**Six-wheeled robot rover for a Raspberry Pi**

**Who and why**
- Colleges and robotics clubs keep sets of small rovers for programming classes. Their own staff repair them between lessons.
- Volume: 500 a year.

**What it must do**
- Carry the computer and camera, plus 0.5 kg of the students' equipment on top.
- Reach 1.5 m/s on a level hard floor, and turn on the spot with the payload.
- Pass over cables and door strips: at least 15 mm clear under the body.
- Look forward, with the lens at least 60 mm above the floor.
- Offer places for further sensors.

**Limits**
- At most 230 mm long, 220 mm wide and 110 mm high, to fit the storage trays.
- At most 2 kg with cells, without payload.
- Dry indoor floors: vinyl, wood, short carpet.

**Must fit**
- Raspberry Pi 3 Model B: 85 x 56 mm, M2.5 holes on 58 x 49 mm.
- Its version 2 camera: 25 x 24 mm, M2 holes on 21 x 12.5 mm, 15-way ribbon.
- 12 V from rechargeable AA cells (14.5 x 50.5 mm at most), which buyers own and charge outside the rover.

**Rough use and safety**
- Survive being set down hard on one wheel, at twice the loaded weight.
- A jammed wheel must not burn out a motor or wiring.
- One switch cuts all power. The rover stops within 0.5 s if commands cease.

**Repair**
- The drive to any one wheel comes out with hand tools, without opening the body.
- Worn parts inside a drive can be replaced separately.

**Cost**
- Build cost of at most EUR 150 without computer, camera and cells.

**Our shop**
- We mill, turn, print, cut and fold sheet, weld and assemble. Suppliers do stamping, extrusion, castings, plastic and rubber mouldings, gears, springs, plating and circuit boards.

## Design

## What six wheels have to do

At the brief's limits the rover weighs 2.0 + 0.5 = 2.5 kg, or 24.5 N: 4.1 N on each wheel. Three cases size it.

- **Turning on the spot.** This is the hardest driving case. I take a grip of 0.9, a track of 174 mm and axles 70 mm apart. The four corner tyres resist with 4 x 0.9 x 4.1 N x 0.070 m = 1.03 N m. Six wheels sharing it equally each push 1.03 / (6 x 0.087) = 2.0 N, which is 0.064 N m at a 32.5 mm radius.
- **Speed.** 1.5 m/s on 65 mm wheels is 441 rpm.
- **A hard set-down.** Twice the loaded weight on one wheel is 49 N.

## Steering without steering gear

| Layout | At the brief's limits | Result |
|---|---|---|
| Four steered corner wheels | On the same track, set at 39 degrees to turn on the spot, they measure 235 mm across, against 220. Four more actuators. | Too wide, too dear |
| One motor a side, with belts | Needs 3 x 0.064 = 0.19 N m. A 37 mm gearmotor on the axle line leaves 14 mm of clearance, against 15. One failed motor stops a whole side. | Too low |
| A gearmotor at each wheel, turning by skidding | Six equal drives; the right ones are the left ones turned round. | Chosen |

Rocking suspension would keep all six wheels loaded, but it adds pivots and arms. The floors are level and the cost aim is tight, so the axles are rigid. The 70 mm pitch leaves 5 mm between tyres and keeps the skidding lever short.

## A ratio between two limits

The motor is a bought 12 V can type: 6,100 rpm, 10 mN m rated, 27.7 mm across. With a gearbox efficiency of 0.7, torque asks for at least 0.064 / (0.010 x 0.7) = 9.1 to 1. Speed allows at most 6,100 / 441 = 13.8.

Two stages would need wheels of about 35 teeth. At module 0.4 these reach 16.4 mm from the axis, outside a 28 mm housing. Three stages of 11 to 24 teeth give 10.4 to 1 and reach 12.0 mm. All centres are 7 mm, so the output returns to the motor's axis, and one wheel and one cluster pinion serve throughout.

Each wheel then has 0.010 x 10.39 x 0.7 = 0.073 N m rated. At the bridges' current limit it has 0.107.

A closed gearmotor would be thrown away whole. This housing opens with two screws, and two more release the motor.

## Holding an overhung wheel

The 3.97 mm shaft runs in two sintered bushes 9.5 mm apart, with the wheel's middle 12.9 mm beyond the outer one. At 49 N it sees 49 x 12.9 / 6.14 = 103 MPa.

The bracket is the weaker piece. Across the axle holes 12.6 mm of width remains, and a hard set-down can land on the tread's outer edge. There 1.2 mm sheet would see 49 x 27.4 / 3.02 = 445 MPa and bend, even in S355 steel. The sheet is therefore 1.5 mm S355, with a section modulus of 4.73 mm³ and a stress of 49 x 27.3 / 4.73 = 283 MPa. Between deck and gearbox there is 1.8 mm to take it. An overload bends this cheap piece before the shaft.

The hub has the 12 mm hexagon and M4 screw of 1:10 model cars, so wheels with that fitting can serve as spares.

## Two decks, 40 mm apart

A moulded body would need a large tool for 500 a year. Two flat 3 mm decks need none, and they insulate the boards. The top deck is laser-cut acrylic. The base deck carries the wheels, and acrylic is brittle under shock, so this one is tough polycarbonate, milled because a laser would char it. Eight nylon posts join them.

Ten cells make 12 V. Side by side in one layer they would be 149 mm wide, more than the deck. Two layers of five take 76 x 57 x 30 mm, which fits the gap. The computer lies in front, the controller in the middle, the cells at the rear. The camera plate stands in slots between the decks and needs no screws to hold it there. Further slots take sensor plates.

## Current, jams and lost commands

Driving the bridges straight from the computer would leave the motors running if a program hung. The controller therefore has its own microcontroller, which stops them 0.25 s after the last command. Only its board and connectors are in the model yet, not its circuit or software. Each bridge holds its three motors to 2.7 A, and a side that stays there for 1 s is switched off. A lone jammed motor can draw 2 A, so each has a 0.75 A protector.

A 5 A fuse and a 6 A switch stand in the plus lead. Motor leads (22 AWG) run under the base deck between the motors, through a clip where they are long, and rise through one slot. Supply leads are 20 AWG. Every motor has a keyed plug.

## Pieces, materials and processes

| Piece | Material | Process and what it asks |
|---|---|---|
| Base deck | Polycarbonate | Milled; slots with round ends, longer than the tabs |
| Top deck, camera plate | Acrylic | Laser; flat outlines only |
| Motor bracket | S355, zinc plated | Laser, one bend |
| Gearbox base, case | Zinc | Die casting with draft; fits reamed in jigs |
| Motor pinion | Brass | Turned, hobbed |
| Cluster pinion | Phosphor bronze | Turned, hobbed over its spigot |
| Gear wheel | 11SMnPb30 | Turned, hobbed |
| Gear spacer | Brass | Drilled and parted from bar |
| Output shaft | C45 | Turned, flat milled, ground |
| Hub | Brass | Turned from hexagon bar |
| Rim | ABS | Injection moulding with two slides |
| Tyre | Natural rubber | Compression moulding on a loose core |
| Controller | FR4 | Etched and populated |

Six drives a rover make 3,000 of each casting, rim and tyre a year to share the cost of their tools, which isn't worked out yet. Motors, bushes, gear pins, posts, cell holder, connectors and screws are bought.

## Assembly and repair

1. Bolt brackets and posts to the base deck first; the gearmotors later hide these screws.
2. Fit switch, fuse holder, controller and computer.
3. Screw on the gearmotors, plug them in, then fit shims, hubs and wheels.
4. Strap in the cells, fit plugs, camera and ribbon, then the top deck.

To change a drive, take off wheel, hub and shim, undo two screws and pull the plug. The shaft reaches 16.2 mm through the bracket's inner face. Opposed motors lie 19.2 mm apart, so the drive slides inward and drops out once the leads between them are pushed aside.

## Check against the brief

| Target | Result | Verdict |
|---|---|---|
| 230 x 220 x 110 mm | 207 x 200 x 96.7 mm, over tyres and nuts | Met |
| 2 kg | 1.7 kg estimated | To be tested |
| 0.5 kg on top | 5 x 126 / 4 = 158 N mm; 2.6 MPa in a 40 mm strip of deck, of about 10 that acrylic stands under lasting load | Met |
| 1.5 m/s | 590 rpm or 2.0 m/s unloaded; about 1.9 rolling, 1.7 with cells down to 10.5 V | Met |
| Turn on the spot | 0.056 N m a wheel at 1.7 kg plus payload, evenly shared | To be tested on vinyl, wood and short carpet |
| 15 mm clearance | 18.1 mm under the motors | Met |
| Lens at 60 mm | 71.5 mm | Met |
| Sensor places | Four angled slots in each deck | Met |
| Computer, camera, AA cells at 12 V | Computer on its four holes, camera on two of its four, 21 mm apart; ten bays 14.7 mm wide and 54 mm long, contacts included | Met |
| 49 N on one wheel | With the load on the tread's outer edge: bracket 283 of 355 MPa; shaft 49 x 22.4 / 6.14 = 179 of over 300 MPa; polycarbonate 49 x 48 / 65 = 36 of about 60 MPa in a 50 mm strip at the inner screws | Met for bracket and shaft. Not shown for the deck: the strip is assumed, and over the bracket's own 28 mm it would see 74 MPa. The true spread must be worked out, or the bracket's foot widened |
| Jammed wheel | Current limit and protectors | To be tested |
| One switch; stop in 0.5 s | Switch in the 12 V lead; 0.25 s delay specified, which leaves 0.25 s to lose 1.9 m/s: 7.6 m/s², a grip of 0.77 throughout | Switch met, stop to be tested, with a shorter delay and the bridges shorting the motors to brake |
| Drive out without opening the body | 16.2 mm needed, 19.2 available, but leads run in that gap | To be tested |
| Drive parts replaceable | Housing and motor unscrew; gears come only pressed to each other, to the shaft or to the motor, and bushes and gear pins only pressed into the housing | Missed for the gears, bushes and gear pins, met for the rest. To ask the buyer before release: may pieces that are pressed together count as one spare? Gears that slide off would need keyed seats, with more machining and play, and the model doesn't have them |
| EUR 150 | Served by skid steering, rigid axles, untooled decks and repeated gears | Not costed; parts, labour and a share of the tools must be summed before release |

Weak spots:

- If an uneven floor unloads the middle wheels, a turn asks about 0.14 N m of each corner wheel, twice the rating. That draws about 1.2 A a motor, so the 0.75 A protectors may trip in a long turn. This stays open: the middle axle must sit slightly lower, or motors and protectors must be larger.
- Changing cells means removing eight nuts and the top deck. The buyer has yet to say whether that will do at every charge; if not, the deck needs a hatch.
- The cell holder and its snap limit the motors' mean draw to 2.5 A.
- There are no brakes, no encoders and no seals. The tail switch is the only manual stop.

design.py (build123d, millimetres) builds the pieces and their assembly, and ends with product, the parts list, where each made piece names the folder of its shop programs. Its other words: bodies: what moves as one, the first standing still; joins: how the copies of a body hold; joints: a tree, each at 0 in the pose drawn; flexible: thin and springy; stops: copies that meet at the end of a range; couples: gears, screws, belts and cables; rolls: how it runs on the floor; cables: drawn only; order: each copy with the way it comes from, and how far; show: about six seconds of the product at work; along: threaded on before the wire is fixed; in_place: wound, tied or threaded where it sits; carries: the load of its use; yearly: how many are made in a year; spec: the ratings, loads, sizes and flows of such a product; drives: what moves each axis; tools: tool points with their payload; tolerances: datums, sizes and fits that matter, by piece. Part 1 of 2:

FILE: design.py
"""Six-wheeled rover for a Raspberry Pi: two plastic decks on posts, six gearmotors, skid steering.

The nose points to -y and the left side is +x.
"""
import math

from build123d import *


# Wheels and axles
WHEEL_D, TYRE_W = 65, 26
TRACK, AXLE_PITCH = 174, 70
AXLE_Z = WHEEL_D / 2
AXLE_DROP = 15.8  # from the underside of the base deck
AXLES = (-AXLE_PITCH, 0, AXLE_PITCH)
SIDES = (1, -1)

# Decks
SHEET, DECK_GAP = 3, 40
DECK_W, DECK_L, NOSE_L, NOSE_W, DECK_R = 140, 188, 207, 45, 1
SWEEP = math.degrees(math.atan2(NOSE_L - DECK_L, DECK_W - NOSE_W))
BASE_Z = AXLE_Z + AXLE_DROP
FLOOR_Z = BASE_Z + SHEET
TOP_Z = FLOOR_Z + DECK_GAP
SLOT_W = SHEET + 0.4
TAB_W, TAB_X, TAB_Y, TAB_PLAY = 10, 13, 97.8, 0.2
SIDE_SLOT_L, SIDE_SLOT_X, SIDE_SLOT_Y = 15, 45, 93  # for the optional sensor plates
M2_HOLE, M25_HOLE, M3_HOLE = 2.4, 2.9, 3.4
M25_SINK = 5.7  # countersink for ISO 10642 M2.5
M2_NUT_H, ROUND_NUT_H, M3_NUT_H, LOCK_NUT_H, M3_HEAD_D = 1.6, 2.2, 2.4, 4, 5.5
POST_X, BOLT_X, BOLT_Y, SPARE_Y = 63, 48.5, 7.5, 61.5
POST_AF, POST_STUD, POST_TAPPED = 5.5, 5, 10  # the stud ends just inside its nut, with four turns engaged
POSTS = [(s * POST_X, y) for s in SIDES for y in (-AXLE_PITCH - BOLT_Y, -BOLT_Y, BOLT_Y, AXLE_PITCH + BOLT_Y)]
BRACKET_HOLES = [(s * x, y + dy) for s in SIDES for y in AXLES for x in (BOLT_X, POST_X) for dy in (-BOLT_Y, BOLT_Y)]
BOLTS = [hole for hole in BRACKET_HOLES if hole not in POSTS]
WIRE_SLOT_Y, WIRE_SLOT_L, WIRE_SLOT_W = 24, 34, 7
LEAD_HOLE, LEAD_HOLE_D, LEAD_PITCH = (-56.5, 20), 4, 2
CLIPS, CLIP_W, CLIP_L, CLIP_H, CLIP_T = (-35, 44), 10, 10, 6.5, 1  # y of each cable clip under the base deck
WIRE_D, SUPPLY_D = 1.3, 1.5  # thin-wall 22 AWG, 7 A, and 20 AWG, 11 A
SWITCH_AT, SWITCH_HOLE = (0, 91), 6.3  # at the open tail, clear of the wheels

# Motor: a 28 mm can motor. Here and in the gearbox, z runs outward from the motor's face.
MOTOR_X = 46
MOTOR_D, CAN_L, CAN_WALL, CAN_FACE, CAP_L = 27.7, 32, 0.8, 2, 2
FLUX_D, FLUX_FROM, FLUX_TO = 28.8, 2.5, 22
MOTOR_BOSS_D, MOTOR_BOSS_PLAY, MOTOR_BOSS_L, MOTOR_SHAFT_D, MOTOR_SCREW_R = 10, 0.02, 2.4, 2, 8.5
KNURL_D = MOTOR_SHAFT_D + 0.02  # the shaft's knurled end, which takes the pinion, drawn plain
MOTOR_TURN = 115  # keeps the motor's screws clear of pins and case screws
BRUSH_R, BRUSH_W = 10, 2.8
PH_AT, PH_PITCH, PH_W, PH_T, PH_H, PH_IN, PH_OUT = (8.5, 2), 2, 6, 4.8, 7, 5, 2  # the JST PH socket on the end cap, and its plug
ARMATURE_D, ARMATURE_L, ARMATURE_Z, COMMUTATOR_D = 19, 18, -14.5, 5
# At 12 V, 6 ohm: rpm, N m rated, N m an ampere, A without load. A turn on the spot with payload asks 0.05 to 0.07 N m of each wheel
MOTOR_RPM, MOTOR_RATED, MOTOR_CONSTANT, MOTOR_IDLE = 6100, 0.01, 0.018, 0.08

# Gearbox: three equal spur stages in grease, with the output in line with the motor
GEARBOX_D, GEARBOX_FRONT_D, GEARBOX_L, GEARBOX_EDGE = 28, 27.6, 22.5, 0.8
MODULE, PINION_TEETH, WHEEL_TEETH, SHIFT, BACKLASH = 0.4, 11, 24, 0.4, 0.04
STAGE = WHEEL_TEETH / PINION_TEETH
RATIO, EFFICIENCY = STAGE**3, 0.7  # 0.9 at each mesh and 0.96 in the bushes
CENTRES = MODULE * (PINION_TEETH + WHEEL_TEETH) / 2
PIN_ANGLE, PIN_D, PIN_L = 30, 2, 22  # as the case closes, the pins guide it for 2 mm before the last teeth meet
PINS = [(CENTRES * math.cos(math.radians(PIN_ANGLE)), s * CENTRES * math.sin(math.radians(PIN_ANGLE))) for s in SIDES]
PIN_PRESS_D, PIN_RUN_D, PIN_SLIP_D, PIN_RELIEF_D = 1.98, 2.03, 2.05, 2.1  # reamed, reamed, drilled, drilled
BASE_FLANGE, BASE_T, SPIGOT_D, BASE_STOCK = 3, 4, 25.2, 0.45
ROOM_D, ROOM_DRAFT, CASE_FLOOR, BOSS_Z, BOSS_DRAFT, ROOM_FILLET = 25.4, 1.4, 2, 16.4, 2.6, 0.4
PILOT_D, PILOT_L, BOSS_D, COLUMN_D, ROOT_FILLET = 9, 7, 4.4, 4, 0.3
CASE_SCREW_R, CASE_SCREW_L, CASE_SINK_D, CASE_SINK = 10.6, 20, 4.2, 2.2
MOUNT_R = 11
CASE_SCREWS = [(0, s * CASE_SCREW_R) for s in SIDES]
MOUNT_SCREWS = [(s * MOUNT_R, 0) for s in SIDES]
MOTOR_SCREWS = [(s * MOTOR_SCREW_R * math.cos(math.radians(MOTOR_TURN)), s * MOTOR_SCREW_R * math.sin(math.radians(MOTOR_TURN))) for s in SIDES]
PINION_W, WHEEL_W, THRUST = 4.4, 3, 0.3
END_PLAY, SHAFT_PLAY = 0.1, 0.1  # at each of three gaps on a pin, and at each end of the output
WHEEL_BORE, WHEEL_PRESS, LEAD_IN = 3.5, 0.03, 0.3
SEAT_BAND = 0.008  # h6 on a cluster's spigot, which drives its wheel by the press alone
SLIM_LEAD = LEAD_IN * math.tan(math.radians(30))  # the width of a lead-in at 30 degrees, on small end faces
CLUSTER_L = THRUST + WHEEL_W + PINION_W
SPACER_D, SPACER_BORE, SPACER_L = 3.5, 2.1, round(BOSS_Z - BASE_T - CLUSTER_L - 3 * END_PLAY, 2)
MOTOR_PINION_Z = 3.7
FIRST_Z = BASE_T + END_PLAY
SECOND_Z = BOSS_Z - END_PLAY - CLUSTER_L
BUSH_D, BUSH_PRESS, BUSH_L, BUSH_FLANGE_D, BUSH_FLANGE, BUSH_STOCK = 6, 0.03, 4, 8, 0.6, 0.3
BUSH_BORE = 4.02  # closes to 4.01 when pressed in
COLLAR_D, COLLAR_L = 6, 0.8  # the output gear's stop, and the shaft's thrust face
BUSH_Z, NOSE_Z = BOSS_Z + COLLAR_L, GEARBOX_L + PILOT_L  # the bushes' middles lie 9.5 apart, and the wheel's 12.9 beyond the outer one
OUTPUT_Z = BUSH_Z - BUSH_FLANGE - SHAFT_PLAY - COLLAR_L - WHEEL_W
SHAFT_D, SHAFT_L, FLAT_L, FLAT_AT = 3.97, 26, 6.5, 1.5
SHIM_D, SHIM_T = 8, 0.3  # DIN 988, between the outer bush and the hub

# Motor bracket
BRACKET_T, BRACKET_W, BRACKET_BEND_R, BRACKET_CORNER, BRACKET_END_X = 1.5, 28, 1.2, 2, 44
BRACKET_PILOT_D = PILOT_D + 2 * ROOT_FILLET

# Hub: the 12 mm hexagon and M4 screw of 1:10 model car wheels
HUB_AF, HUB_HEX_L, HUB_D, HUB_L = 12, 7, 11, 14
HUB_BORE, HUB_BORE_L, HUB_TAP_DRILL, HUB_SET_Z, HUB_EDGE, HUB_LEAD = 4, 8.5, 3.3, 3.8, 0.5, 0.3
HUB_CORNER = HUB_AF / 2 / math.cos(math.radians(30))

# Rim and tyre; z = 0 is the wheel's middle
RIM_D, RIM_W, LIP_T, DISH_D = 53, 25, 1.1, 48.8
BARREL_D, PARTING_Z = 44, 2.4
SEAT_D, SEAT_W, HUMP_D, HUMP_W, WELL_D, RIM_FILLET = 49.8, 2.7, 52, 1, 48, 0.5
NAVE_D, NAVE_FRONT, NAVE_BACK, NAVE_PARTING = 17, 7.5, -1.5, 4.3
SOCKET_Z, SOCKET_PLAY, SCREW_SEAT_Z, SCREW_SEAT_D, WHEEL_HOLE_D = 3.5, 0.2, 6.5, 9.4, 4.3
SPOKES = 7
SPOKE_ROWS = [(6, 7.1, 5), (10, 8.2, 4.8), (14, 9.1, 4.6), (17.5, 9.2, 4.6), (20.5, 8.4, 4.6), (23.2, 6.6, 4.8)]  # radius, crest, width
SPOKE_BACK = [(5.5, 3.7), (8.5, 4.6), (14, 6.2), (19, 5.6), (22.3, 2.4), (23.6, 0.5)]  # radius, z
CROWN_DROP, CROWN_W, SIDEWALL_R = 0.4, 19, 29
TYRE_WALL = 2.4
TREADS, TREAD_SWEEP, TREAD_W, GROOVE, GROOVE_DEPTH, RING_GROOVE_Z = 24, 28, 23, 1, 0.7, 5.6

# Computer: Raspberry Pi 3 Model B, 85 x 56 with holes on 58 x 49
PI_L, PI_W, PI_T, PI_Y, STANDOFF_L = 85, 56, 1.4, -53, 6
PI_HOLES = [(x, y) for x in (-39, 19) for y in (-24.5, 24.5)]
PI_POSTS = [(x, PI_Y + y) for x, y in PI_HOLES]
BOARD_Z = FLOOR_Z + STANDOFF_L
PORT_X, CSI_AT, GPIO_AT = 44.5, (2.5, -16.5), (-10, 24.5)
PITCH, HEADER_H, PIN_H, PLUG_H = 2.54, 2.5, 6, 14
NETWORK_L, NETWORK_W, NETWORK_H, SEAM = 21.3, 16, 13.5, 0.25

# Controller: two motor bridges and the computer's 5 V supply
CONTROL_L, CONTROL_W, CONTROL_T, CONTROL_R, CONTROL_Y = 74, 40, 1.6, 2, -1
CONTROL_HOLES = [(s * 33.5, y) for s in SIDES for y in (9, -16.5)]  # clear of the middle motors
CONTROL_POSTS = [(x, CONTROL_Y + y) for x, y in CONTROL_HOLES]
CONTROL_HOLE_D = 2.7
SIDE_LIMIT = 2.7  # A, to which each bridge holds its three motors
TERMINAL_PITCH, TERMINAL_DEPTH, TERMINAL_H, TERMINAL_MOUTH, TERMINAL_DRILL = 5, 9, 10, 3.5, 1.3
TERMINAL_Y = CONTROL_W / 2 - TERMINAL_DEPTH / 2
TERMINALS = [(k * 2 * TERMINAL_PITCH, TERMINAL_Y) for k in (0, 1, -1)]  # cells, left motors, right motors
POLES = 2 * len(TERMINALS)
TERMINAL_BASE, TERMINAL_PIN, TERMINAL_PIN_D, TERMINAL_KEY = 2.5, 4, 1.3, 2  # the pin strip that the terminal block plugs onto
LINK_AT, LINK_DRILL = (25, 15), 1
SHROUD_WALL, SHROUD_PLAY, LINK_KEY = 1.1, 0.2, 2.6

# Camera: Raspberry Pi camera v2, holes on 21 x 12.5, hung upside down
PLATE_W = 2 * TAB_X + TAB_W
LENS_Z, LENS_BLOCK, CAMERA_PITCH, CAMERA_T, CAMERA_UP, CAMERA_GAP = 71.5, 8.5, 21, 1, 9.5, 1.5
CAMERA_Y = -TAB_Y + SHEET / 2 + CAMERA_GAP
RIBBON_W, RIBBON_T, RIBBON_IN, RIBBON_Z, RIBBON_FOLD_Y, RIBBON_SLANT = 16, 0.3, 4, 87.5, -53, 25
ZIF_H, ZIF_T = 5.5, 2.6

# Cells: ten AA in two layers, with PP3 studs 12.7 apart
CELL_D, CELL_L, CELL_PITCH, BAY_D = 14.3, 50.3, 14.9, 14.7  # the bays take the largest R6 cell of IEC 60086
HOLDER_L, HOLDER_W, HOLDER_H, HOLDER_R, HOLDER_WALL, HOLDER_Y = 76, 57, 30, 7.5, 1.5, 56
CELL_Z, EYELET_BORE, EYELET_D, EYELET_HEAD_D, EYELET_IN, EYELET_OUT = 7.4, 1.6, 2.5, 4.6, 0.5, 0.3
BAYS = [((i - 2) * CELL_PITCH, z, (-1) ** (i + j)) for j, z in enumerate((CELL_Z, HOLDER_H - CELL_Z)) for i in range(5)]  # x, z, way of the plus pole
SPRING_L = HOLDER_W - 2 * HOLDER_WALL - EYELET_IN - CELL_L
STUD_PITCH, STUD_D, STUD_L, SNAP_L, SNAP_T = 12.7, 5.75, 3, 26, 5
CROWN_D, CROWN_FLOOR, SNAP_GRIP = 8.4, 0.5, 0.03  # as on a 6LR61 of IEC 60086: plus is the stud, minus the larger crown
STRAP_W, STRAP_T = 10, 1.2
STRAP_X = HOLDER_L / 2 + STRAP_T / 2
STOP_X, STOP_PLAY = 23, 0.2  # four screw heads stop the holder fore and aft
STOPS = [(s * STOP_X, HOLDER_Y + e * (HOLDER_W / 2 + STOP_PLAY + M3_HEAD_D / 2)) for s in SIDES for e in SIDES]

# Fuse: a mini blade fuse of ISO 8820-3, the first thing after the snap
FUSE_AT, FUSE_BODY, FUSE_LUG, FUSE_LUG_T, FUSE_LEAD_Z = (LEAD_HOLE[0], 36), (9, 20, 11), 9, 2, 4
FUSE_W, FUSE_T, FUSE_H, BLADE_W, BLADE_T, BLADE_L = 10.9, 3.8, 8.8, 2.8, 0.8, 7.5
FUSE_SCREW = (FUSE_AT[0] + FUSE_LUG, FUSE_AT[1])

# Switch
SWITCH_PIVOT, SWITCH_THROW, SWITCH_BODY, SWITCH_TAG, SWITCH_TAG_X = 3.5, 24, 10, 4, 2.4

LOW = (Align.CENTER, Align.CENTER, Align.MIN)
HIGH = (Align.CENTER, Align.CENTER, Align.MAX)


def tan(degrees):
    return math.tan(math.radians(degrees))


def polar(radius, degrees):
    return radius * math.cos(math.radians(degrees)), radius * math.sin(math.radians(degrees))


def turned(*points):
    """The half section (radius, z) of a round piece."""
    with BuildSketch(Plane.XZ) as section:
        Polygon(*points, align=None)
    return section.sketch


def hexagon(across_flats, z=0):
    with BuildSketch(Plane.XY.offset(z)) as section:
        RegularPolygon(across_flats / 2, 6, major_radius=False)
    return section.sketch


# ---------------------------------------------------------------- chassis


def deck_outline(milled=False):
    """What both decks share: the outline, and four slots at each end. A cutter leaves round ends, so milled slots are longer."""
    slot, extra = (SlotOverall, SLOT_W) if milled else (Rectangle, 2 * TAB_PLAY)
    with BuildSketch() as plan:
        half = [(NOSE_W / 2, -NOSE_L / 2), (DECK_W / 2, -DECK_L / 2), (DECK_W / 2, DECK_L / 2), (NOSE_W / 2, NOSE_L / 2)]
        Polygon(*half, *[(-x, -y) for x, y in half], align=None)
        fillet(plan.vertices(), DECK_R)
        with GridLocations(2 * TAB_X, 2 * TAB_Y, 2, 2):
            slot(TAB_W + extra, SLOT_W, mode=Mode.SUBTRACT)
        with Locations(*[Location((s * SIDE_SLOT_X, e * SIDE_SLOT_Y), -s * e * SWEEP) for s in SIDES for e in SIDES]):
            slot(SIDE_SLOT_L - 2 * TAB_PLAY + extra, SLOT_W, mode=Mode.SUBTRACT)
    return plan.sketch


def make_top_deck():
    with BuildPart() as deck:
        extrude(deck_outline(), SHEET)
        with Locations(*POSTS):
            Hole(M3_HOLE / 2)
        with GridLocations(2 * POST_X, 2 * SPARE_Y, 2, 2):
            Hole(M3_HOLE / 2)
    return deck.part


def make_base_deck():
    with BuildPart() as deck:
        extrude(deck_outline(milled=True), SHEET)
        with Locations(*BRACKET_HOLES, *STOPS, FUSE_SCREW):
            Hole(M3_HOLE / 2)
        with Locations(*PI_POSTS, *CONTROL_POSTS):
            Hole(M25_HOLE / 2)
        with BuildSketch():
            with Locations((0, WIRE_SLOT_Y)):
                SlotOverall(WIRE_SLOT_L, WIRE_SLOT_W)
            with Locations(*[(s * STRAP_X, HOLDER_Y) for s in SIDES]):
                SlotOverall(STRAP_W + SLOT_W, SLOT_W, rotation=90)
            with Locations(LEAD_HOLE):
                Circle(LEAD_HOLE_D / 2)
            with Locations(SWITCH_AT):
                Circle(SWITCH_HOLE / 2)
        extrude(amount=SHEET, mode=Mode.SUBTRACT)
    return deck.part


def make_camera_plate():
    """Its origin is the middle of the edge that stands on the base deck."""
    height = DECK_GAP - 2 * TAB_PLAY
    with BuildPart() as plate:
        with BuildSketch():
            with Locations((0, height / 2)):
                Rectangle(PLATE_W, height)
                with GridLocations(2 * TAB_X, 0, 2, 1):
                    Rectangle(TAB_W, height + 2 * SHEET)
            with Locations((0, LENS_Z - FLOOR_Z)):
                Rectangle(LENS_BLOCK + 2 * TAB_PLAY, LENS_BLOCK + 2 * TAB_PLAY, mode=Mode.SUBTRACT)
                with GridLocations(CAMERA_PITCH, 0, 2, 1):
                    Circle(M2_HOLE / 2, mode=Mode.SUBTRACT)
        extrude(amount=SHEET)
    return plate.part


def make_motor_bracket():
    """Its origin is the middle of the face that the gearbox bears on; the foot lies toward +y."""
    inside = AXLE_DROP - BRACKET_T
    reach = MOTOR_X + GEARBOX_L - BRACKET_END_X
    with BuildPart() as bracket:
        with BuildSketch(Plane.YZ) as angle:
            Polygon((0, 0), (inside, 0), (inside, -reach), (AXLE_DROP, -reach), (AXLE_DROP, BRACKET_T), (0, BRACKET_T), align=None)
            fillet(angle.vertices().sort_by_distance((inside, 0))[0], BRACKET_BEND_R)
            fillet(angle.vertices().sort_by_distance((AXLE_DROP, BRACKET_T))[0], BRACKET_BEND_R + BRACKET_T)
        extrude(amount=BRACKET_W / 2, both=True)
        fillet(bracket.edges().filter_by(Axis.Y).group_by(Axis.Z)[0], BRACKET_CORNER)
        Cylinder(BRACKET_W / 2, BRACKET_T, arc_size=180, rotation=(0, 0, 180), align=(Align.CENTER, Align.MIN, Align.MIN))
        Hole(BRACKET_PILOT_D / 2)
        with Locations(*MOUNT_SCREWS):
            Hole(M25_HOLE / 2)
        with Locations(*[Location((s * BOLT_Y, AXLE_DROP, x - MOTOR_X - GEARBOX_L), (-90, 0, 0)) for s in SIDES for x in (BOLT_X, POST_X)]):
            Hole(M3_HOLE / 2, BRACKET_T)
    return bracket.part


# ---------------------------------------------------------------- gearbox, all of its inside


def tip_d(teeth, shift):
    return MODULE * (teeth + 2 + 2 * shift)


def gear_outline(teeth, shift, z=0):
    """Involute teeth of 20 degrees, the first one on +x."""
    pitch, tip = MODULE * teeth / 2, tip_d(teeth, shift) / 2
    base, root = pitch * math.cos(math.radians(20)), tip - 2.25 * MODULE
    thickness = MODULE * (math.pi / 2 + 2 * shift * tan(20)) - BACKLASH

    def half_angle(radius):
        roll = math.acos(min(base / radius, 1))
        return math.degrees(thickness / (2 * pitch) + tan(20) - math.tan(roll) + roll) - 20

    start = max(base, root)
    radii = [start + (tip - start) * (k / 4) ** 1.5 for k in range(5)]
    with BuildSketch(Plane.XY.offset(z)) as outline:
        with BuildLine():
            for tooth in range(teeth):
                middle, step = 360 * tooth / teeth, 360 / teeth
                for s in SIDES:
                    Spline(*[polar(r, middle + s * half_angle(r)) for r in radii])
                    if root < base:
                        Line(polar(root, middle + s * half_angle(base)), polar(base, middle + s * half_angle(base)))
                CenterArc((0, 0), tip, middle - half_angle(tip), 2 * half_angle(tip))
                CenterArc((0, 0), root, middle + half_angle(start), step - 2 * half_angle(start))
        make_face()
    return outline.sketch


def tooth_lead(teeth, shift, z, way):
    """The chamfer on those ends of the teeth that slide into mesh, at the face z that looks that way."""
    tip = tip_d(teeth, shift) / 2
    return turned((tip - 2 * LEAD_IN, z + way * LEAD_IN), (tip + LEAD_IN, z + way * LEAD_IN), (tip + LEAD_IN, z - 2 * way * LEAD_IN))


def make_motor_pinion():
    with BuildPart() as pinion:
        extrude(gear_outline(PINION_TEETH, SHIFT), PINION_W)
        revolve(tooth_lead(PINION_TEETH, SHIFT, PINION_W, 1), Axis.Z, mode=Mode.SUBTRACT)
        with Locations(Rotation(180, 0, 0)):
            CounterSinkHole(MOTOR_SHAFT_D / 2, MOTOR_SHAFT_D / 2 + LEAD_IN, counter_sink_angle=90)
    return pinion.part


def make_cluster_pinion():
    """A bronze pinion that runs on its pin, with a spigot on which a steel gear wheel is pressed."""
    seat, shoulder = (WHEEL_BORE + WHEEL_PRESS) / 2, THRUST + WHEEL_W
    with BuildPart() as pinion:
        revolve(turned((0, 0), (seat - SLIM_LEAD, 0), (seat, LEAD_IN), (seat, shoulder), (0, shoulder)), Axis.Z)
        extrude(gear_outline(PINION_TEETH, SHIFT, shoulder), PINION_W)
        revolve(tooth_lead(PINION_TEETH, SHIFT, CLUSTER_L, 1), Axis.Z, mode=Mode.SUBTRACT)
        Hole(PIN_RUN_D / 2)
        Cone(PIN_RELIEF_D / 2 + SLIM_LEAD, PIN_RELIEF_D / 2, LEAD_IN, align=LOW, mode=Mode.SUBTRACT)
        Cylinder(PIN_RELIEF_D / 2, shoulder, align=LOW, mode=Mode.SUBTRACT)  # the press fit closes this part of the bore by about 0.035
    return pinion.part


def make_gear_wheel():
    with BuildPart() as wheel:
        extrude(gear_outline(WHEEL_TEETH, -SHIFT), WHEEL_W)
        revolve(tooth_lead(WHEEL_TEETH, -SHIFT, 0, -1), Axis.Z, mode=Mode.SUBTRACT)
        with Locations((0, 0, WHEEL_W)):
            CounterSinkHole(WHEEL_BORE / 2, WHEEL_BORE / 2 + LEAD_IN, counter_sink_angle=90)
    return wheel.part


def make_gear_spacer():
    with BuildPart() as spacer:
        Cylinder(SPACER_D / 2, SPACER_L, align=LOW)
        Hole(SPACER_BORE / 2)
        Cone(SPACER_BORE / 2 + SLIM_LEAD, SPACER_BORE / 2, LEAD_IN, align=LOW, mode=Mode.SUBTRACT)
    return spacer.part


def make_output_shaft():
    """Plain from the collar to the flat, where the wheel bends it most. The collar holds it outward and the hub inward."""
    r, seat, collar = SHAFT_D / 2, (WHEEL_BORE + WHEEL_PRESS) / 2, COLLAR_D / 2
    with BuildPart() as shaft:
        revolve(turned((0, 0), (seat - LEAD_IN, 0), (seat, LEAD_IN), (seat, WHEEL_W), (collar, WHEEL_W), (collar, WHEEL_W + COLLAR_L),
                       (r, WHEEL_W + COLLAR_L), (r, SHAFT_L - LEAD_IN), (r - LEAD_IN, SHAFT_L), (0, SHAFT_L)), Axis.Z)
        with Locations((0, FLAT_AT, SHAFT_L)):
            Box(SHAFT_D, SHAFT_D, FLAT_L, align=(Align.CENTER, Align.MIN, Align.MAX), mode=Mode.SUBTRACT)
    return shaft.part


def make_bush():
    """Sintered and oil-filled; the room between the two bushes is packed with grease."""
    bore, r, flange, end = BUSH_BORE / 2, (BUSH_D + BUSH_PRESS) / 2, BUSH_FLANGE_D / 2, BUSH_FLANGE - BUSH_L
    with BuildPart() as bush:
        revolve(turned((bore + LEAD_IN, end), (r - LEAD_IN, end), (r, end + LEAD_IN), (r, 0), (flange, 0), (flange, BUSH_FLANGE),
                       (bore + LEAD_IN, BUSH_FLANGE), (bore, BUSH_FLANGE - LEAD_IN), (bore, end + LEAD_IN)), Axis.Z)
    return bush.part


def gearbox_base_casting():
    r, spigot, cored = GEARBOX_D / 2, SPIGOT_D / 2, MOTOR_BOSS_D / 2 - BASE_STOCK
    with BuildPart() as base:
        revolve(turned((MOTOR_BOSS_D / 2 + LEAD_IN, 0), (r - 0.1, 0), (r, BASE_FLANGE), (spigot, BASE_FLANGE), (spigot - 0.05, BASE_T - LEAD_IN),
                       (spigot - 0.05 - LEAD_IN, BASE_T), (cored + 0.2, BASE_T), (cored, BASE_STOCK + LEAD_IN)), Axis.Z)
    return base.part


def make_gearbox_base():
    with BuildPart() as base:
        add(gearbox_base_casting())
        Hole(MOTOR_BOSS_D / 2)  # reamed with the pins' holes: it sets the centres of the first mesh
        with Locations(*[(x, y, BASE_T) for x, y in PINS]):
            CounterSinkHole(PIN_PRESS_D / 2, PIN_PRESS_D / 2 + LEAD_IN, counter_sink_angle=90)
        with Locations(*CASE_SCREWS):
            Hole(2 / 2)  # M2
        with Locations(*[(x, y, BASE_T) for x, y in MOTOR_SCREWS]):
            CounterSinkHole(M25_HOLE / 2, M25_SINK / 2, counter_sink_angle=90)
    return base.part


def gear_room():
    """The hollow of the case: a cone, less the bosses for bushes, pins and screws."""
    floor = GEARBOX_L - CASE_FLOOR
    with BuildPart() as room:
        with BuildSketch(Plane.XY.offset(BASE_FLANGE)):
            Circle(ROOM_D / 2)
        extrude(amount=floor - BASE_FLANGE, taper=ROOM_DRAFT)
        bosses = [(0, CENTRES, s * PIN_ANGLE, BOSS_D, BOSS_Z, BOSS_DRAFT) for s in SIDES]
        bosses += [(MOUNT_R, GEARBOX_D / 2, turn, BOSS_D, BOSS_Z, BOSS_DRAFT) for turn in (0, 180)]
        bosses += [(CASE_SCREW_R, GEARBOX_D / 2, turn, COLUMN_D, BASE_T, ROOM_DRAFT) for turn in (90, 270)]
        for start, end, turn, width, z, draft in bosses:
            for level, grown in ((z, 0), (floor, (floor - z) * tan(draft))):
                with BuildSketch(Plane.XY.offset(level)):
                    with Locations(polar((start + end) / 2, turn)):
                        SlotCenterToCenter(end - start, width + 2 * grown, rotation=turn)
            loft(ruled=True, mode=Mode.SUBTRACT)
        with Locations((0, 0, BUSH_Z)):
            Cone(PILOT_D / 2, PILOT_D / 2 + (floor - BUSH_Z) * tan(BOSS_DRAFT), floor - BUSH_Z, align=LOW, mode=Mode.SUBTRACT)
        columns = [e for e in room.edges() if e.bounding_box().size.Z > floor - BOSS_Z + 1 and abs(e.center().Y) > CASE_SCREW_R + 1]
        fillet([*columns, *room.faces().sort_by(Axis.Z)[-1].edges()], ROOM_FILLET)
        with Locations((0, 0, BUSH_Z)):
            Cone(BUSH_FLANGE_D / 2 + 0.4, BUSH_FLANGE_D / 2 + 0.2, 2 * COLLAR_L, align=HIGH)  # for the inner bush's flange
    return room.part


def bush_core():
    """The bush seat as cast, with its inner lead-in, and stock for the drill and the reamer."""
    cored, start = BUSH_D / 2 - BUSH_STOCK, BUSH_Z + BUSH_STOCK + LEAD_IN
    with BuildPart() as core:
        revolve(turned((0, BUSH_Z), (BUSH_D / 2 + LEAD_IN, BUSH_Z), (cored, start), (cored - (NOSE_Z - start) * tan(1.7), NOSE_Z), (0, NOSE_Z)), Axis.Z)
    return core.part


def gearbox_case_casting():
    with BuildPart() as case:
        revolve(turned((0, BASE_FLANGE), (GEARBOX_D / 2, BASE_FLANGE), (GEARBOX_FRONT_D / 2, GEARBOX_L), (PILOT_D / 2, GEARBOX_L),
                       (PILOT_D / 2 - 0.15, NOSE_Z - LEAD_IN), (PILOT_D / 2 - 0.15 - LEAD_IN, NOSE_Z), (0, NOSE_Z)), Axis.Z)
        root, edge = case.edges().filter_by_position(Axis.Z, GEARBOX_L - 0.1, GEARBOX_L + 0.1).filter_by(GeomType.CIRCLE).sort_by(SortBy.RADIUS)
        fillet(edge, GEARBOX_EDGE)
        fillet(root, ROOT_FILLET)
        with Locations(*[(x, y, GEARBOX_L) for x, y in CASE_SCREWS]):
            Cone(CASE_SINK_D / 2, CASE_SINK_D / 2 + 0.15, CASE_SINK, align=HIGH, mode=Mode.SUBTRACT)
        fillet(case.edges(Select.LAST).group_by(Axis.Z)[0], ROOT_FILLET)
        add(gear_room(), mode=Mode.SUBTRACT)
        add(bush_core(), mode=Mode.SUBTRACT)
    return case.part


def make_gearbox_case():
    with BuildPart() as case:
        add(gearbox_case_casting())
        with Locations((0, 0, NOSE_Z)):
            CounterSinkHole(BUSH_D / 2, BUSH_D / 2 + LEAD_IN, counter_sink_angle=90)
        with Locations(*CASE_SCREWS):
            Hole(M2_HOLE / 2)
        with Locations(*[(x, y, GEARBOX_L) for x, y in MOUNT_SCREWS]):
            Hole(2.5 / 2, GEARBOX_L - BOSS_Z)  # M2.5
        with Locations(*[Location((x, y, BOSS_Z), (180, 0, 0)) for x, y in PINS]):
            CounterSinkHole(PIN_SLIP_D / 2, PIN_SLIP_D / 2 + LEAD_IN, counter_sink_angle=90)  # the bracket covers their outer ends
    return case.part


# ---------------------------------------------------------------- wheel


def make_hub():
    r, corner = HUB_D / 2, HUB_CORNER
    with BuildPart() as hub:
        extrude(hexagon(HUB_AF), HUB_L)
        revolve(turned((0, 0), (r - HUB_EDGE, 0), (r, HUB_EDGE), (r, HUB_L - HUB_HEX_L), (corner + 0.1, HUB_L - HUB_HEX_L),
                       (corner + 0.1, HUB_L - 1.1), (corner - 1, HUB_L), (0, HUB_L)), Axis.Z, mode=Mode.INTERSECT)
        with Locations(Rotation(180, 0, 0)):
            CounterSinkHole(HUB_BORE / 2, HUB_BORE / 2 + HUB_LEAD, counter_sink_angle=90)  # reamed for the shaft, then M4 to the end
        with Locations(Location((0, r, HUB_SET_Z), (-90, 0, 0))):
            Hole(3 / 2, r)  # M3
    return hub.part


def bead_seat(side):
    """One side of the rim's outer section, from the lip to the well."""
    lip = RIM_W / 2 - LIP_T
    seat = lip - 0.3
    hump = seat - SEAT_W - 0.2
    points = [(RIM_D / 2, RIM_W / 2), (RIM_D / 2, lip), (SEAT_D / 2, seat), (SEAT_D / 2, seat - SEAT_W),
              (HUMP_D / 2, hump), (HUMP_D / 2, hump - HUMP_W), (WELL_D / 2, hump - HUMP_W - 0.4)]
    return [(r, side * z) for r, z in points]


def behind_spokes():
    """The room behind the spokes' backs, between nave and barrel."""
    with BuildSketch(Plane.XZ) as section:
        with BuildLine():
            Spline(*SPOKE_BACK)
            Polyline(SPOKE_BACK[-1], (SPOKE_BACK[-1][0], -RIM_W / 2), (0, -RIM_W / 2), (0, SPOKE_BACK[0][1]), SPOKE_BACK[0])
        make_face()
    return section.sketch


def make_spoke():
    with BuildPart() as spoke:
        for radius, crest, width in SPOKE_ROWS:
            with BuildSketch(Plane.YZ.offset(radius)) as row:
                foot = width / 2 + crest * tan(2)
                Polygon((-foot, 0), (foot, 0), (width / 2, crest), (-width / 2, crest), align=None)
                fillet(row.vertices().group_by(Axis.Y)[-1], 1.6)
        loft()
        revolve(behind_spokes(), Axis.Z, mode=Mode.SUBTRACT)
    return spoke.part


def make_rim():
    barrel, nave, dish = BARREL_D / 2, NAVE_D / 2, DISH_D / 2
    with BuildPart() as rim:
        with BuildSketch(Plane.XZ) as section:
            with BuildLine():
                Polyline((dish, RIM_W / 2), *bead_seat(1), *bead_seat(-1)[::-1], (dish, -RIM_W / 2))
                for s in SIDES:
                    RadiusArc((dish, s * RIM_W / 2), (barrel + 0.4, s * (RIM_W / 2 - 4)), -7 * s)
                    Line((barrel + 0.4, s * (RIM_W / 2 - 4)), (barrel, PARTING_Z))
            make_face()
            fillet([v for v in section.vertices() if round(2 * v.X, 1) in (SEAT_D, WELL_D)], RIM_FILLET)
            Polygon((0, NAVE_BACK), (nave - 0.15, NAVE_BACK), (nave, NAVE_PARTING), (nave - 0.2, NAVE_FRONT - 1), (nave - 1.5, NAVE_FRONT), (0, NAVE_FRONT), align=None)
        revolve(axis=Axis.Z)
        spoke = make_spoke()
        with PolarLocations(0, SPOKES):
            add(spoke)
        extrude(hexagon(HUB_AF + SOCKET_PLAY, SOCKET_Z), NAVE_BACK - SOCKET_Z, taper=-0.6, mode=Mode.SUBTRACT)
        revolve(turned((0, SOCKET_Z), (WHEEL_HOLE_D / 2, SOCKET_Z), (WHEEL_HOLE_D / 2 + 0.05, SCREW_SEAT_Z), (SCREW_SEAT_D / 2, SCREW_SEAT_Z),
                       (SCREW_SEAT_D / 2 + 0.6, NAVE_FRONT + 1), (0, NAVE_FRONT + 1)), Axis.Z, mode=Mode.SUBTRACT)
        fillet([e for e in rim.edges().filter_by(GeomType.CIRCLE) if round(2 * e.radius, 1) == SCREW_SEAT_D], RIM_FILLET)
    return rim.part


def make_tyre():
    """The V grooves point to -x at the top."""
    r, side, inner = WHEEL_D / 2, TYRE_W / 2, WHEEL_D / 2 - TYRE_WALL
    arm = TREAD_W / 2 / math.cos(math.radians(TREAD_SWEEP))
    with BuildPart() as tyre:
        with BuildSketch(Plane.XZ) as section:
            with BuildLine():
                ThreePointArc((r - CROWN_DROP, -CROWN_W / 2), (r, 0), (r - CROWN_DROP, CROWN_W / 2))
                Line((inner, 2.5 - CROWN_W / 2), (inner, CROWN_W / 2 - 2.5))
                for s in SIDES:
                    bead = [(x + 0.03, z) for x, z in bead_seat(s)[:5]]
                    RadiusArc((r - CROWN_DROP, s * CROWN_W / 2), (SIDEWALL_R, s * side), -3.5 * s)
                    RadiusArc((SIDEWALL_R, s * side), bead[0], -8 * s)
                    Polyline(*bead, (SIDEWALL_R - 1.5, s * (side - 2.8)))
                    RadiusArc((SIDEWALL_R - 1.5, s * (side - 2.8)), (inner, s * (CROWN_W / 2 - 2.5)), 3 * s)
            make_face()
            fillet(section.vertices().group_by(Axis.X)[0], RIM_FILLET)
            with Locations(*[(r, k * RING_GROOVE_Z) for k in (-1, 0, 1)]):
                Rectangle(2 * GROOVE_DEPTH, GROOVE, mode=Mode.SUBTRACT)
        revolve(axis=Axis.Z)
        with BuildPart(mode=Mode.PRIVATE) as vee:
            with BuildSketch(Plane.XZ.offset(GROOVE_DEPTH + 0.2 - r)):
                with Locations((-TREAD_W / 4 * tan(TREAD_SWEEP), 0)):
                    for s in SIDES:
                        with Locations(polar(arm / 2, s * (90 - TREAD_SWEEP))):
                            SlotCenterToCenter(arm, GROOVE, rotation=s * (90 - TREAD_SWEEP))
            extrude(amount=-3)
        with PolarLocations(0, TREADS):
            add(vee.part, mode=Mode.SUBTRACT)
    return tyre.part


def make_tyre_insert():
    with BuildPart() as ring:
        Cylinder(WHEEL_D / 2 - TYRE_WALL, 2 * bead_seat(1)[-1][1])
        Hole(WELL_D / 2)
    return ring.part


# ---------------------------------------------------------------- controller


def link_pins():
    return [(LINK_AT[0] + (1 - i) * PITCH, LINK_AT[1] + s * PITCH / 2) for i in range(3) for s in SIDES]


def make_controller_board():
    with BuildPart() as board:
        with BuildSketch():
            RectangleRounded(CONTROL_L, CONTROL_W, CONTROL_R)
        extrude(amount=CONTROL_T)
        with Locations(*CONTROL_HOLES):
            Hole(CONTROL_HOLE_D / 2)
        with Locations(*TERMINALS), GridLocations(TERMINAL_PITCH, 0, 2, 1):
            Hole(TERMINAL_DRILL / 2)
        with Locations(*link_pins()):
            Hole(LINK_DRILL / 2)
    return board.part


def make_terminal_header():  # a pin strip with a key at one end
    with BuildPart() as header:
        Box(POLES * TERMINAL_PITCH, TERMINAL_DEPTH, TERMINAL_BASE, align=LOW)
        with Locations((TERMINALS[1][0], -TERMINAL_DEPTH / 2, TERMINAL_BASE)):
            Box(TERMINAL_KEY, TERMINAL_KEY, TERMINAL_PIN + 1, align=(Align.CENTER, Align.MIN, Align.MIN))
        with GridLocations(TERMINAL_PITCH, 0, POLES, 1):
            Hole(TERMINAL_PIN_D / 2)
    return header.part


def make_terminal_pin():
    with BuildPart() as pin:
        Cylinder(TERMINAL_PIN_D / 2, TERMINAL_BASE + TERMINAL_PIN, align=LOW)
        chamfer(pin.edges().sort_by(Axis.Z)[-1], LEAD_IN)
        Cylinder(1 / 2, 3.5, align=HIGH)
    return pin.part


def make_terminal_block():
    """Six screw terminals in one plug, their mouths toward +y."""
    back, front = -TERMINAL_DEPTH / 2, TERMINAL_DEPTH / 2
    with BuildPart() as block:
        with BuildSketch(Plane.YZ):
            Polygon((back, 0), (front, 0), (front, 7), (front - 2, TERMINAL_H), (back + 2, TERMINAL_H), (back, 7), align=None)
        extrude(amount=POLES * TERMINAL_PITCH / 2, both=True)
        with Locations((TERMINALS[1][0], back)):
            Box(TERMINAL_KEY + 0.4, 2 * TERMINAL_KEY + 0.4, TERMINAL_PIN + 1.5, align=LOW, mode=Mode.SUBTRACT)
        with GridLocations(TERMINAL_PITCH, 0, POLES, 1):
            Cylinder((TERMINAL_PIN_D - SNAP_GRIP) / 2, TERMINAL_PIN + 0.5, align=LOW, mode=Mode.SUBTRACT)  # the contact's leaves grip the pin
            with Locations((0, front, TERMINAL_MOUTH)):
                Box(4.2, 2 * 3.5, 3.4, mode=Mode.SUBTRACT)
            with Locations((0, 0, TERMINAL_H)):
                Hole(1.9, 1.5)
                Box(0.7, 3.6, 4.6, mode=Mode.SUBTRACT)
    return block.part


def make_header(columns, tail=0):
    with BuildPart() as header:
        Box(columns * PITCH, 2 * PITCH, HEADER_H, align=LOW)
        with Locations((0, 0, -tail)), GridLocations(PITCH, PITCH, columns, 2):
            Box(0.64, 0.64, tail + HEADER_H + PIN_H, align=LOW)
    return header.part


def make_link_header():
    """Six pins in a shroud, slotted on one side for the plug's key."""
    length, width = 3 * PITCH + 2 * SHROUD_PLAY, 2 * PITCH + 2 * SHROUD_PLAY
    with BuildPart() as header:
        Box(length + 2 * SHROUD_WALL, width + 2 * SHROUD_WALL, HEADER_H + PIN_H + 0.5, align=LOW)
        with Locations((0, 0, HEADER_H)):
            Box(length, width, PLUG_H, align=LOW, mode=Mode.SUBTRACT)
            with Locations((0, -PITCH)):
                Box(LINK_KEY + 2 * SHROUD_PLAY, 2 * PITCH, PLUG_H, align=LOW, mode=Mode.SUBTRACT)
        add(make_header(3, tail=3))
    return header.part


def six_way_plug():
    with BuildPart() as plug:
        Box(3 * PITCH, 2 * PITCH, PLUG_H, align=LOW)
        with GridLocations(PITCH, PITCH, 3, 2):
            Box(0.64, 0.6, PIN_H + 0.5, align=LOW, mode=Mode.SUBTRACT)  # the contact's leaves grip the pin
            with Locations((0, 0, PLUG_H)):
                Hole(0.8, 2)
    return plug.part


def make_link_plug():
    with BuildPart() as plug:
        add(six_way_plug())
        with Locations((0, -PITCH)):
            Box(LINK_KEY, 2 * SHROUD_WALL, PIN_H, align=LOW)
    return plug.part


def make_jumper_plug():
    """Its fourth pair of ways is blanked and overhangs the header's end: turned round or shifted along, it meets two pins."""
    with BuildPart() as plug:
        add(six_way_plug())
        with Locations((-2 * PITCH, 0)):
            Box(PITCH, 2 * PITCH, PLUG_H, align=LOW)
        chamfer(plug.edges().filter_by(Axis.Y).group_by(Axis.X)[0].sort_by(Axis.Z)[0], LEAD_IN)
    return plug.part


# ---------------------------------------------------------------- bought: motor


def make_motor_can():
    r, bore, boss = MOTOR_D / 2, MOTOR_SHAFT_D / 2 + 0.02, (MOTOR_BOSS_D - MOTOR_BOSS_PLAY) / 2
    with BuildPart() as can:
        revolve(turned((bore, MOTOR_BOSS_L), (boss - 0.4, MOTOR_BOSS_L), (boss, MOTOR_BOSS_L - 0.4), (boss, 0), (r - 0.9, 0), (r, -0.9),
                       (r, -FLUX_FROM), (FLUX_D / 2, -FLUX_FROM), (FLUX_D / 2, -FLUX_TO), (r, -FLUX_TO), (r, -CAN_L),
                       (r - CAN_WALL, -CAN_L), (r - CAN_WALL, -CAN_FACE), (bore, -CAN_FACE)), Axis.Z)
        with GridLocations(2 * MOTOR_SCREW_R, 0, 2, 1):
            Hole(2.5 / 2, CAN_FACE)  # M2.5
        with PolarLocations(r, 2, 95), Locations((0, 0, -FLUX_TO - 1)):
            Box(3, 2.5, 3.5, mode=Mode.SUBTRACT)  # vents
    return can.part


def make_motor_cap():
    r, bore, end = MOTOR_D / 2, MOTOR_SHAFT_D / 2 + 0.02, -CAN_L - CAP_L
    with BuildPart() as cap:
        revolve(turned((bore, 1 - CAN_L), (r - CAN_WALL, 1 - CAN_L), (r - CAN_WALL, -CAN_L), (r, -CAN_L), (r, end + 0.6), (r - 0.6, end),
                       (MOTOR_BOSS_D / 2, end), (MOTOR_BOSS_D / 2 - 0.5, end - MOTOR_BOSS_L), (bore, end - MOTOR_BOSS_L)), Axis.Z)
        with PolarLocations(BRUSH_R, 2, 90), Locations((0, 0, -CAN_L)):
            Box(0.5, BRUSH_W, 2 * CAP_L, mode=Mode.SUBTRACT)
    return cap.part


def make_motor_magnet():
    with BuildPart() as magnet:
        inner, outer = ARMATURE_D / 2 + 0.4, MOTOR_D / 2 - CAN_WALL
        back, front = ARMATURE_Z - ARMATURE_L / 2 - 1, ARMATURE_Z + ARMATURE_L / 2 + 1
        revolve(turned((inner, back), (outer, back), (outer, front), (inner, front)), Axis.Z, 130)
    return magnet.part


def make_motor_brush():  # leaf and carbon
    with BuildPart() as brush:
        with Locations((BRUSH_R, 0, -CAN_L - CAP_L)):
            Box(0.5, BRUSH_W, CAP_L + 4, align=LOW)
        with Locations((COMMUTATOR_D / 2, 0, 3 - CAN_L)):
            Box(BRUSH_R - COMMUTATOR_D / 2, BRUSH_W, 2, align=(Align.MIN, Align.CENTER, Align.CENTER))
    return brush.part


def make_motor_socket():  # its origin lies in its mouth, and the slot for the plug's key on +y
    with BuildPart() as socket:
        Box(PH_W, PH_T, PH_H, align=HIGH)
        Box(PH_W - 1, PH_T - 1.4, PH_IN, align=HIGH, mode=Mode.SUBTRACT)
        with Locations((0, PH_T / 2)):
            Box(PH_PITCH, PH_T, PH_IN, align=HIGH, mode=Mode.SUBTRACT)
    return socket.part


def make_motor_plug():
    with BuildPart() as plug:
        Box(PH_W - 0.97, PH_T - 1.5, PH_IN, align=HIGH)
        Box(PH_W, PH_T - 0.4, PH_OUT, align=LOW)
        with Locations((0, 0.2)):
            Box(PH_PITCH - 0.2, PH_T - 0.8, PH_IN, align=HIGH)
        with Locations((0, 0, PH_OUT)), GridLocations(PH_PITCH, 0, 2, 1):
            Hole(0.75, PH_OUT)
    return plug.part


def make_motor_rotor():  # three wound poles and the commutator
    shaft, tip = MOTOR_SHAFT_D / 2, MOTOR_PINION_Z + PINION_W
    tail, front, back = -CAN_L - CAP_L - MOTOR_BOSS_L, -CAN_FACE - 0.1, 1.1 - CAN_L
    with BuildPart() as rotor:
        with BuildSketch(Plane.XY.offset(ARMATURE_Z)):
            Circle(ARMATURE_D / 2)
            Circle(ARMATURE_D / 2 - 1.3, mode=Mode.SUBTRACT)
            with PolarLocations(ARMATURE_D / 2, 3, 60):
                Rectangle(4, 2.5, mode=Mode.SUBTRACT)
            with PolarLocations(4.3, 3):
                Rectangle(8.6, 3)
        extrude(amount=ARMATURE_L / 2, both=True)
        with PolarLocations(4.9, 3), Locations((0, 0, ARMATURE_Z)):
            Box(4.4, 7.5, ARMATURE_L + 5)
        revolve(turned((0, tail), (shaft, tail), (shaft, back), (COMMUTATOR_D / 2, back), (COMMUTATOR_D / 2, front), (shaft, front),
                       (shaft, MOTOR_PINION_Z), (KNURL_D / 2, MOTOR_PINION_Z), (KNURL_D / 2, tip - 0.2), (shaft - 0.2, tip), (0, tip)), Axis.Z)
    return rotor.part


# ---------------------------------------------------------------- bought: computer and camera


def make_computer_board():
    with BuildPart() as board:
        with BuildSketch():
            RectangleRounded(PI_L, PI_W, 3)
        extrude(amount=PI_T)
        with Locations(*PI_HOLES):
            Hole(2.75 / 2)
    return board.part


def make_block(length, width, height):
    with BuildPart() as block:
        Box(length, width, height, align=LOW)
    return block.part


def make_socket(depth, width, height, mouths):
    """A shielded socket with its face at x = 0. Each mouth: width, height, z of its middle, and whether it has a tongue."""
    with BuildPart() as socket:
        Box(depth, width, height, align=(Align.MAX, Align.CENTER, Align.MIN))
        for w, h, z, tongue in mouths:
            with Locations((0, 0, z)):
                Box(1.4 * depth, w, h, mode=Mode.SUBTRACT)
                if tongue:
                    with Locations((-0.6, 0, h / 8)):
                        Box(0.8 * depth - 0.6, 0.85 * w, h / 3, align=(Align.MAX, Align.CENTER, Align.CENTER))
    return socket.part


def make_network_socket():
    """The seam of its shield runs along the top of each side, round a tab, and down at the back."""
    flap, low = 4 - NETWORK_L, NETWORK_H - 2.5
    with BuildPart() as socket:
        add(make_socket(NETWORK_L, NETWORK_W, NETWORK_H, [(12, 9, 6.5, False)]))
        for s in SIDES:
            with BuildSketch(Plane.XZ.offset(s * NETWORK_W / 2)):
                path = [(-0.8, low + 1.7), (-9, low + 1.7), (-10.5, low), (flap, low), (flap, 0.8)]
                for a, b in zip(path, path[1:]):
                    with Locations(((a[0] + b[0]) / 2, (a[1] + b[1]) / 2)):
                        SlotCenterToCenter(math.dist(a, b), SEAM, rotation=math.degrees(math.atan2(b[1] - a[1], b[0] - a[0])))
            extrude(amount=-s * SEAM, mode=Mode.SUBTRACT)
    return socket.part


def make_audio_socket():
    with BuildPart() as socket:
        Box(12.5, 7, 6, align=(Align.MAX, Align.CENTER, Align.MIN))
        with Locations(Location((2.5, 0, 3), (0, 90, 0))):
            Cylinder(2.9, 2.5, align=HIGH)
            Hole(1.8, 13)
    return socket.part


def make_ribbon_socket():
    """The ribbon enters from +z, its width along x."""
    with BuildPart() as socket:
        Box(RIBBON_W + 4.5, ZIF_T, ZIF_H, align=LOW)
        with Locations((0, 0, ZIF_H)):
            Box(RIBBON_W + 0.1, RIBBON_T - 0.04, RIBBON_IN, align=HIGH, mode=Mode.SUBTRACT)
    return socket.part


def make_card_socket():
    with BuildPart() as socket:
        Box(11.5, 12, 1.4, align=(Align.MIN, Align.CENTER, Align.MAX))
        with Locations((0, 0, -0.2)):
            Box(10.5, 11, 0.97, align=(Align.MIN, Align.CENTER, Align.MAX), mode=Mode.SUBTRACT)
    return socket.part


def make_camera_board():
    with BuildPart() as board:
        with BuildSketch():
            with Locations((0, CAMERA_UP - 12)):
                RectangleRounded(25, 24, 2)
        extrude(amount=-CAMERA_T)
        with Locations((0, -12.5 / 2)), GridLocations(CAMERA_PITCH, 12.5, 2, 2):
            Hole(1.1)
    return board.part


def make_camera_lens():
    front = CAMERA_GAP + SHEET
    with BuildPart() as lens:
        Box(LENS_BLOCK, LENS_BLOCK, front, align=LOW)
        revolve(turned((0, front), (3.6, front), (3.6, front + 1.3), (3.2, front + 1.6), (1.8, front + 1.6), (0.9, front + 0.9), (0, front + 1)), Axis.Z)
    return lens.part

def make_ribbon():
    """From the camera up and back under the top deck, through two slanted folds, and down into the computer."""
    bend, fold, up = 5, 2.5, Vector(0, 0, 1)
    at, way = Vector(0, CAMERA_Y + CAMERA_T + ZIF_T / 2, LENS_Z + CAMERA_UP - RIBBON_IN), up
    end = Vector(CSI_AT[0], PI_Y + CSI_AT[1], BOARD_Z + PI_T + ZIF_H - RIBBON_IN)
    slant = Vector(*polar(1, -RIBBON_SLANT))

    def section(centre, across, normal, length):
        return Plane(centre, across, across.cross(normal)) * Face.make_rect(length, RIBBON_T)

    with BuildPart() as ribbon:
        last = section(at, Vector(1, 0, 0), Vector(0, 1, 0), RIBBON_W)
        rolls = [(lambda: RIBBON_Z - bend - at.Z, Vector(1, 0, 0), Vector(0, 1, 0), bend, 90),
                 (lambda: RIBBON_FOLD_Y - at.Y, Vector(0, 1, 0) + slant, -up, fold, 180),
                 (lambda: (end.Y - at.Y + math.pi * fold * math.sin(math.radians(RIBBON_SLANT / 2))) / slant.Y, slant - Vector(1, 0, 0), -up, fold, 180),
                 (lambda: at.X - end.X - bend, Vector(0, 1, 0), -up, bend, 90)]
        for run, axis, inward, radius, angle in rolls:
            at, axis = at + way * run(), axis.normalized()
            ahead = (way - axis * way.dot(axis)).normalized()
            turns = [math.radians(angle) * k / 8 for k in range(9)]
            centres = [at + (ahead * math.sin(t) + inward * (1 - math.cos(t)) + axis * (t * way.dot(axis) / way.dot(ahead))) * radius for t in turns]
            faces = [section(c, axis, inward * math.cos(t) - ahead * math.sin(t), RIBBON_W / way.dot(ahead)) for c, t in zip(centres, turns)]
            loft([last, faces[0]], ruled=True)
            loft(faces)
            at, last = centres[-1], faces[-1]
            way = axis * way.dot(axis) + (ahead * math.cos(turns[-1]) + inward * math.sin(turns[-1])) * way.dot(ahead)
        extrude(last, at.Z - end.Z, dir=-up)
    return ribbon.part


# ---------------------------------------------------------------- bought: supply


def make_cell_holder():
    inside = HOLDER_W - 2 * HOLDER_WALL
    with BuildPart() as holder:
        with BuildSketch(Plane.XZ):
            with Locations((0, HOLDER_H / 2)):
                RectangleRounded(HOLDER_L, HOLDER_H, HOLDER_R)
            with Locations(*[(x, z) for x, z, _ in BAYS]):
                Circle(EYELET_D / 2, mode=Mode.SUBTRACT)
        extrude(amount=HOLDER_W / 2, both=True)
        with BuildSketch(Plane.XZ):
            with Locations(*[(x, z) for x, z, _ in BAYS]):
                Circle(BAY_D / 2)
            with Locations((0, 0), (0, HOLDER_H)):
                Rectangle(HOLDER_L, 2 * (CELL_Z - 2.8))  # leaves lips that hold each cell
        extrude(amount=inside / 2, both=True, mode=Mode.SUBTRACT)
    return holder.part


def make_holder_eyelet():
    """Its origin lies on the inside of the end wall, and +z points at the cell."""
    out, head, shank, bore = -HOLDER_WALL - EYELET_OUT, EYELET_HEAD_D / 2, EYELET_D / 2, EYELET_BORE / 2
    with BuildPart() as eyelet:
        revolve(turned((bore, out), (head, out), (head, -HOLDER_WALL), (shank, -HOLDER_WALL), (shank, 0), (4, 0), (4, EYELET_IN), (bore, EYELET_IN)), Axis.Z)
    return eyelet.part


def make_holder_spring():  # a conical coil, drawn plain at its fitted length, on the eyelet that is clinched over its first turn
    with BuildPart() as spring:
        add(make_holder_eyelet())
        revolve(turned((3.2, EYELET_IN), (4, EYELET_IN), (2.6, SPRING_L), (1.8, SPRING_L)), Axis.Z)
    return spring.part


def make_holder_stud():  # plus, riveted through the first contact of the chain
    with BuildPart() as stud:
        Cylinder(STUD_D / 2, STUD_L, align=LOW)
        fillet(stud.edges().sort_by(Axis.Z)[-1], 0.6)
        with Locations((0, HOLDER_H / 2 - CELL_Z - STUD_PITCH / 2)):
            Cylinder(EYELET_BORE / 2 + 0.01, EYELET_OUT + HOLDER_WALL, align=HIGH)
    return stud.part


def make_holder_crown():  # minus, riveted through the last contact
    with BuildPart() as crown:
        Cylinder(CROWN_D / 2, STUD_L, align=LOW)
        fillet(crown.edges().sort_by(Axis.Z)[-1], 0.6)
        with Locations((0, 0, STUD_L)):
            Hole((STUD_D - SNAP_GRIP) / 2, STUD_L - CROWN_FLOOR)
        with Locations((0, HOLDER_H / 2 - CELL_Z - STUD_PITCH / 2)):
            Cylinder(EYELET_BORE / 2 + 0.01, EYELET_OUT + HOLDER_WALL, align=HIGH)
    return crown.part


def make_battery_snap():  # a socket for the holder's stud and a stud for its crown, so that it goes on one way only
    with BuildPart() as snap:
        with BuildSketch():
            SlotOverall(SNAP_L, 12, rotation=90)
        extrude(amount=SNAP_T)
        with Locations((0, STUD_PITCH / 2)):
            Cylinder((STUD_D - SNAP_GRIP) / 2, STUD_L, align=LOW, mode=Mode.SUBTRACT)
        with Locations((0, -STUD_PITCH / 2, STUD_L)):
            Cylinder(CROWN_D / 2 + 0.3, STUD_L, align=HIGH, mode=Mode.SUBTRACT)
            Cylinder(STUD_D / 2, STUD_L - CROWN_FLOOR - 0.2, align=HIGH)
    return snap.part


def make_fuse_holder():  # its leads are moulded into its ends
    with BuildPart() as holder:
        Box(*FUSE_BODY, align=LOW)
        fillet(holder.edges().filter_by(Axis.Z), 1.5)
        with BuildSketch():
            with Locations((FUSE_LUG / 2, 0)):
                SlotCenterToCenter(FUSE_LUG, 8)
            with Locations((FUSE_LUG, 0)):
                Circle(M3_HOLE / 2, mode=Mode.SUBTRACT)
        extrude(amount=FUSE_LUG_T)
        with Locations((0, 0, FUSE_BODY[2])), GridLocations(0, FUSE_W - BLADE_W, 1, 2):
            Box(BLADE_T - 0.03, BLADE_W + 0.2, BLADE_L + 0.5, align=HIGH, mode=Mode.SUBTRACT)  # the contact's leaves grip the blade
    return holder.part


def make_fuse():
    with BuildPart() as fuse:
        Box(FUSE_T, FUSE_W, FUSE_H, align=LOW)
        with GridLocations(0, FUSE_W - BLADE_W, 1, 2):
            Box(BLADE_T, BLADE_W, BLADE_L, align=HIGH)
    return fuse.part


def make_cell():
    r = CELL_D / 2
    with BuildPart() as cell:
        revolve(turned((0, 0), (r - 0.4, 0), (r, 0.5), (r, CELL_L - 1.7), (r - 0.4, CELL_L - 1.2), (2.55, CELL_L - 1.2), (2.55, CELL_L), (0, CELL_L)), Axis.Z)
    return cell.part


def make_strap():
    """Round the holder and, through two slots, under the base deck."""
    with BuildPart() as strap:
        for grown, mode in ((STRAP_T, Mode.ADD), (0, Mode.SUBTRACT)):
            with BuildSketch(Plane.XZ) as loop:
                with Locations((0, (HOLDER_H - SHEET) / 2)):
                    Rectangle(HOLDER_L + 2 * grown, HOLDER_H + SHEET + 2 * grown)
                fillet(loop.vertices().group_by(Axis.Y)[-1], HOLDER_R + grown)
                fillet(loop.vertices().group_by(Axis.Y)[0], 0.8 + grown)
            extrude(amount=STRAP_W / 2, both=True, mode=mode)
    return strap.part


def make_cable_clip():  # its pad sticks under the deck, and the leads go in past the lip at +x
    with BuildPart() as clip:
        Box(CLIP_W, CLIP_L, CLIP_H, align=HIGH)
        with Locations((0, 0, -CLIP_T)):
            Box(CLIP_W - 2 * CLIP_T, CLIP_L, CLIP_H - 2 * CLIP_T, align=HIGH, mode=Mode.SUBTRACT)
            with Locations((CLIP_W / 2, 0)):
                Box(CLIP_W, CLIP_L, CLIP_T, align=HIGH, mode=Mode.SUBTRACT)
    return clip.part


def make_switch_body():  # its origin lies on the top of the deck
    mouth = SWITCH_PIVOT + 2.5
    with BuildPart() as body:
        with Locations((0, 0, -SHEET)):
            Box(13, 8, SWITCH_BODY, align=HIGH)
            Cylinder(6 / 2, SHEET + mouth, align=LOW)  # M6 x 0.75
        with Locations((0, 0, -SHEET - SWITCH_BODY)), GridLocations(2 * SWITCH_TAG_X, 0, 2, 1):
            Box(0.8, 2, SWITCH_TAG, align=HIGH)
        with Locations((0, 0, SWITCH_PIVOT)):
            Sphere(2.03, mode=Mode.SUBTRACT)
            throat = 1.2 / math.cos(math.radians(SWITCH_THROW / 2))
            Cone(throat, throat + 2.5 * tan(SWITCH_THROW / 2), 2.5, align=LOW, mode=Mode.SUBTRACT)
    return body.part


def make_switch_lever():
    with BuildPart() as lever:
        Sphere(2)
        revolve(turned((0, 0), (1.2, 0), (1.2, 4), (1.6, 11), (1.2, 11.8), (0, 12)), Axis.Z)
    return lever.part
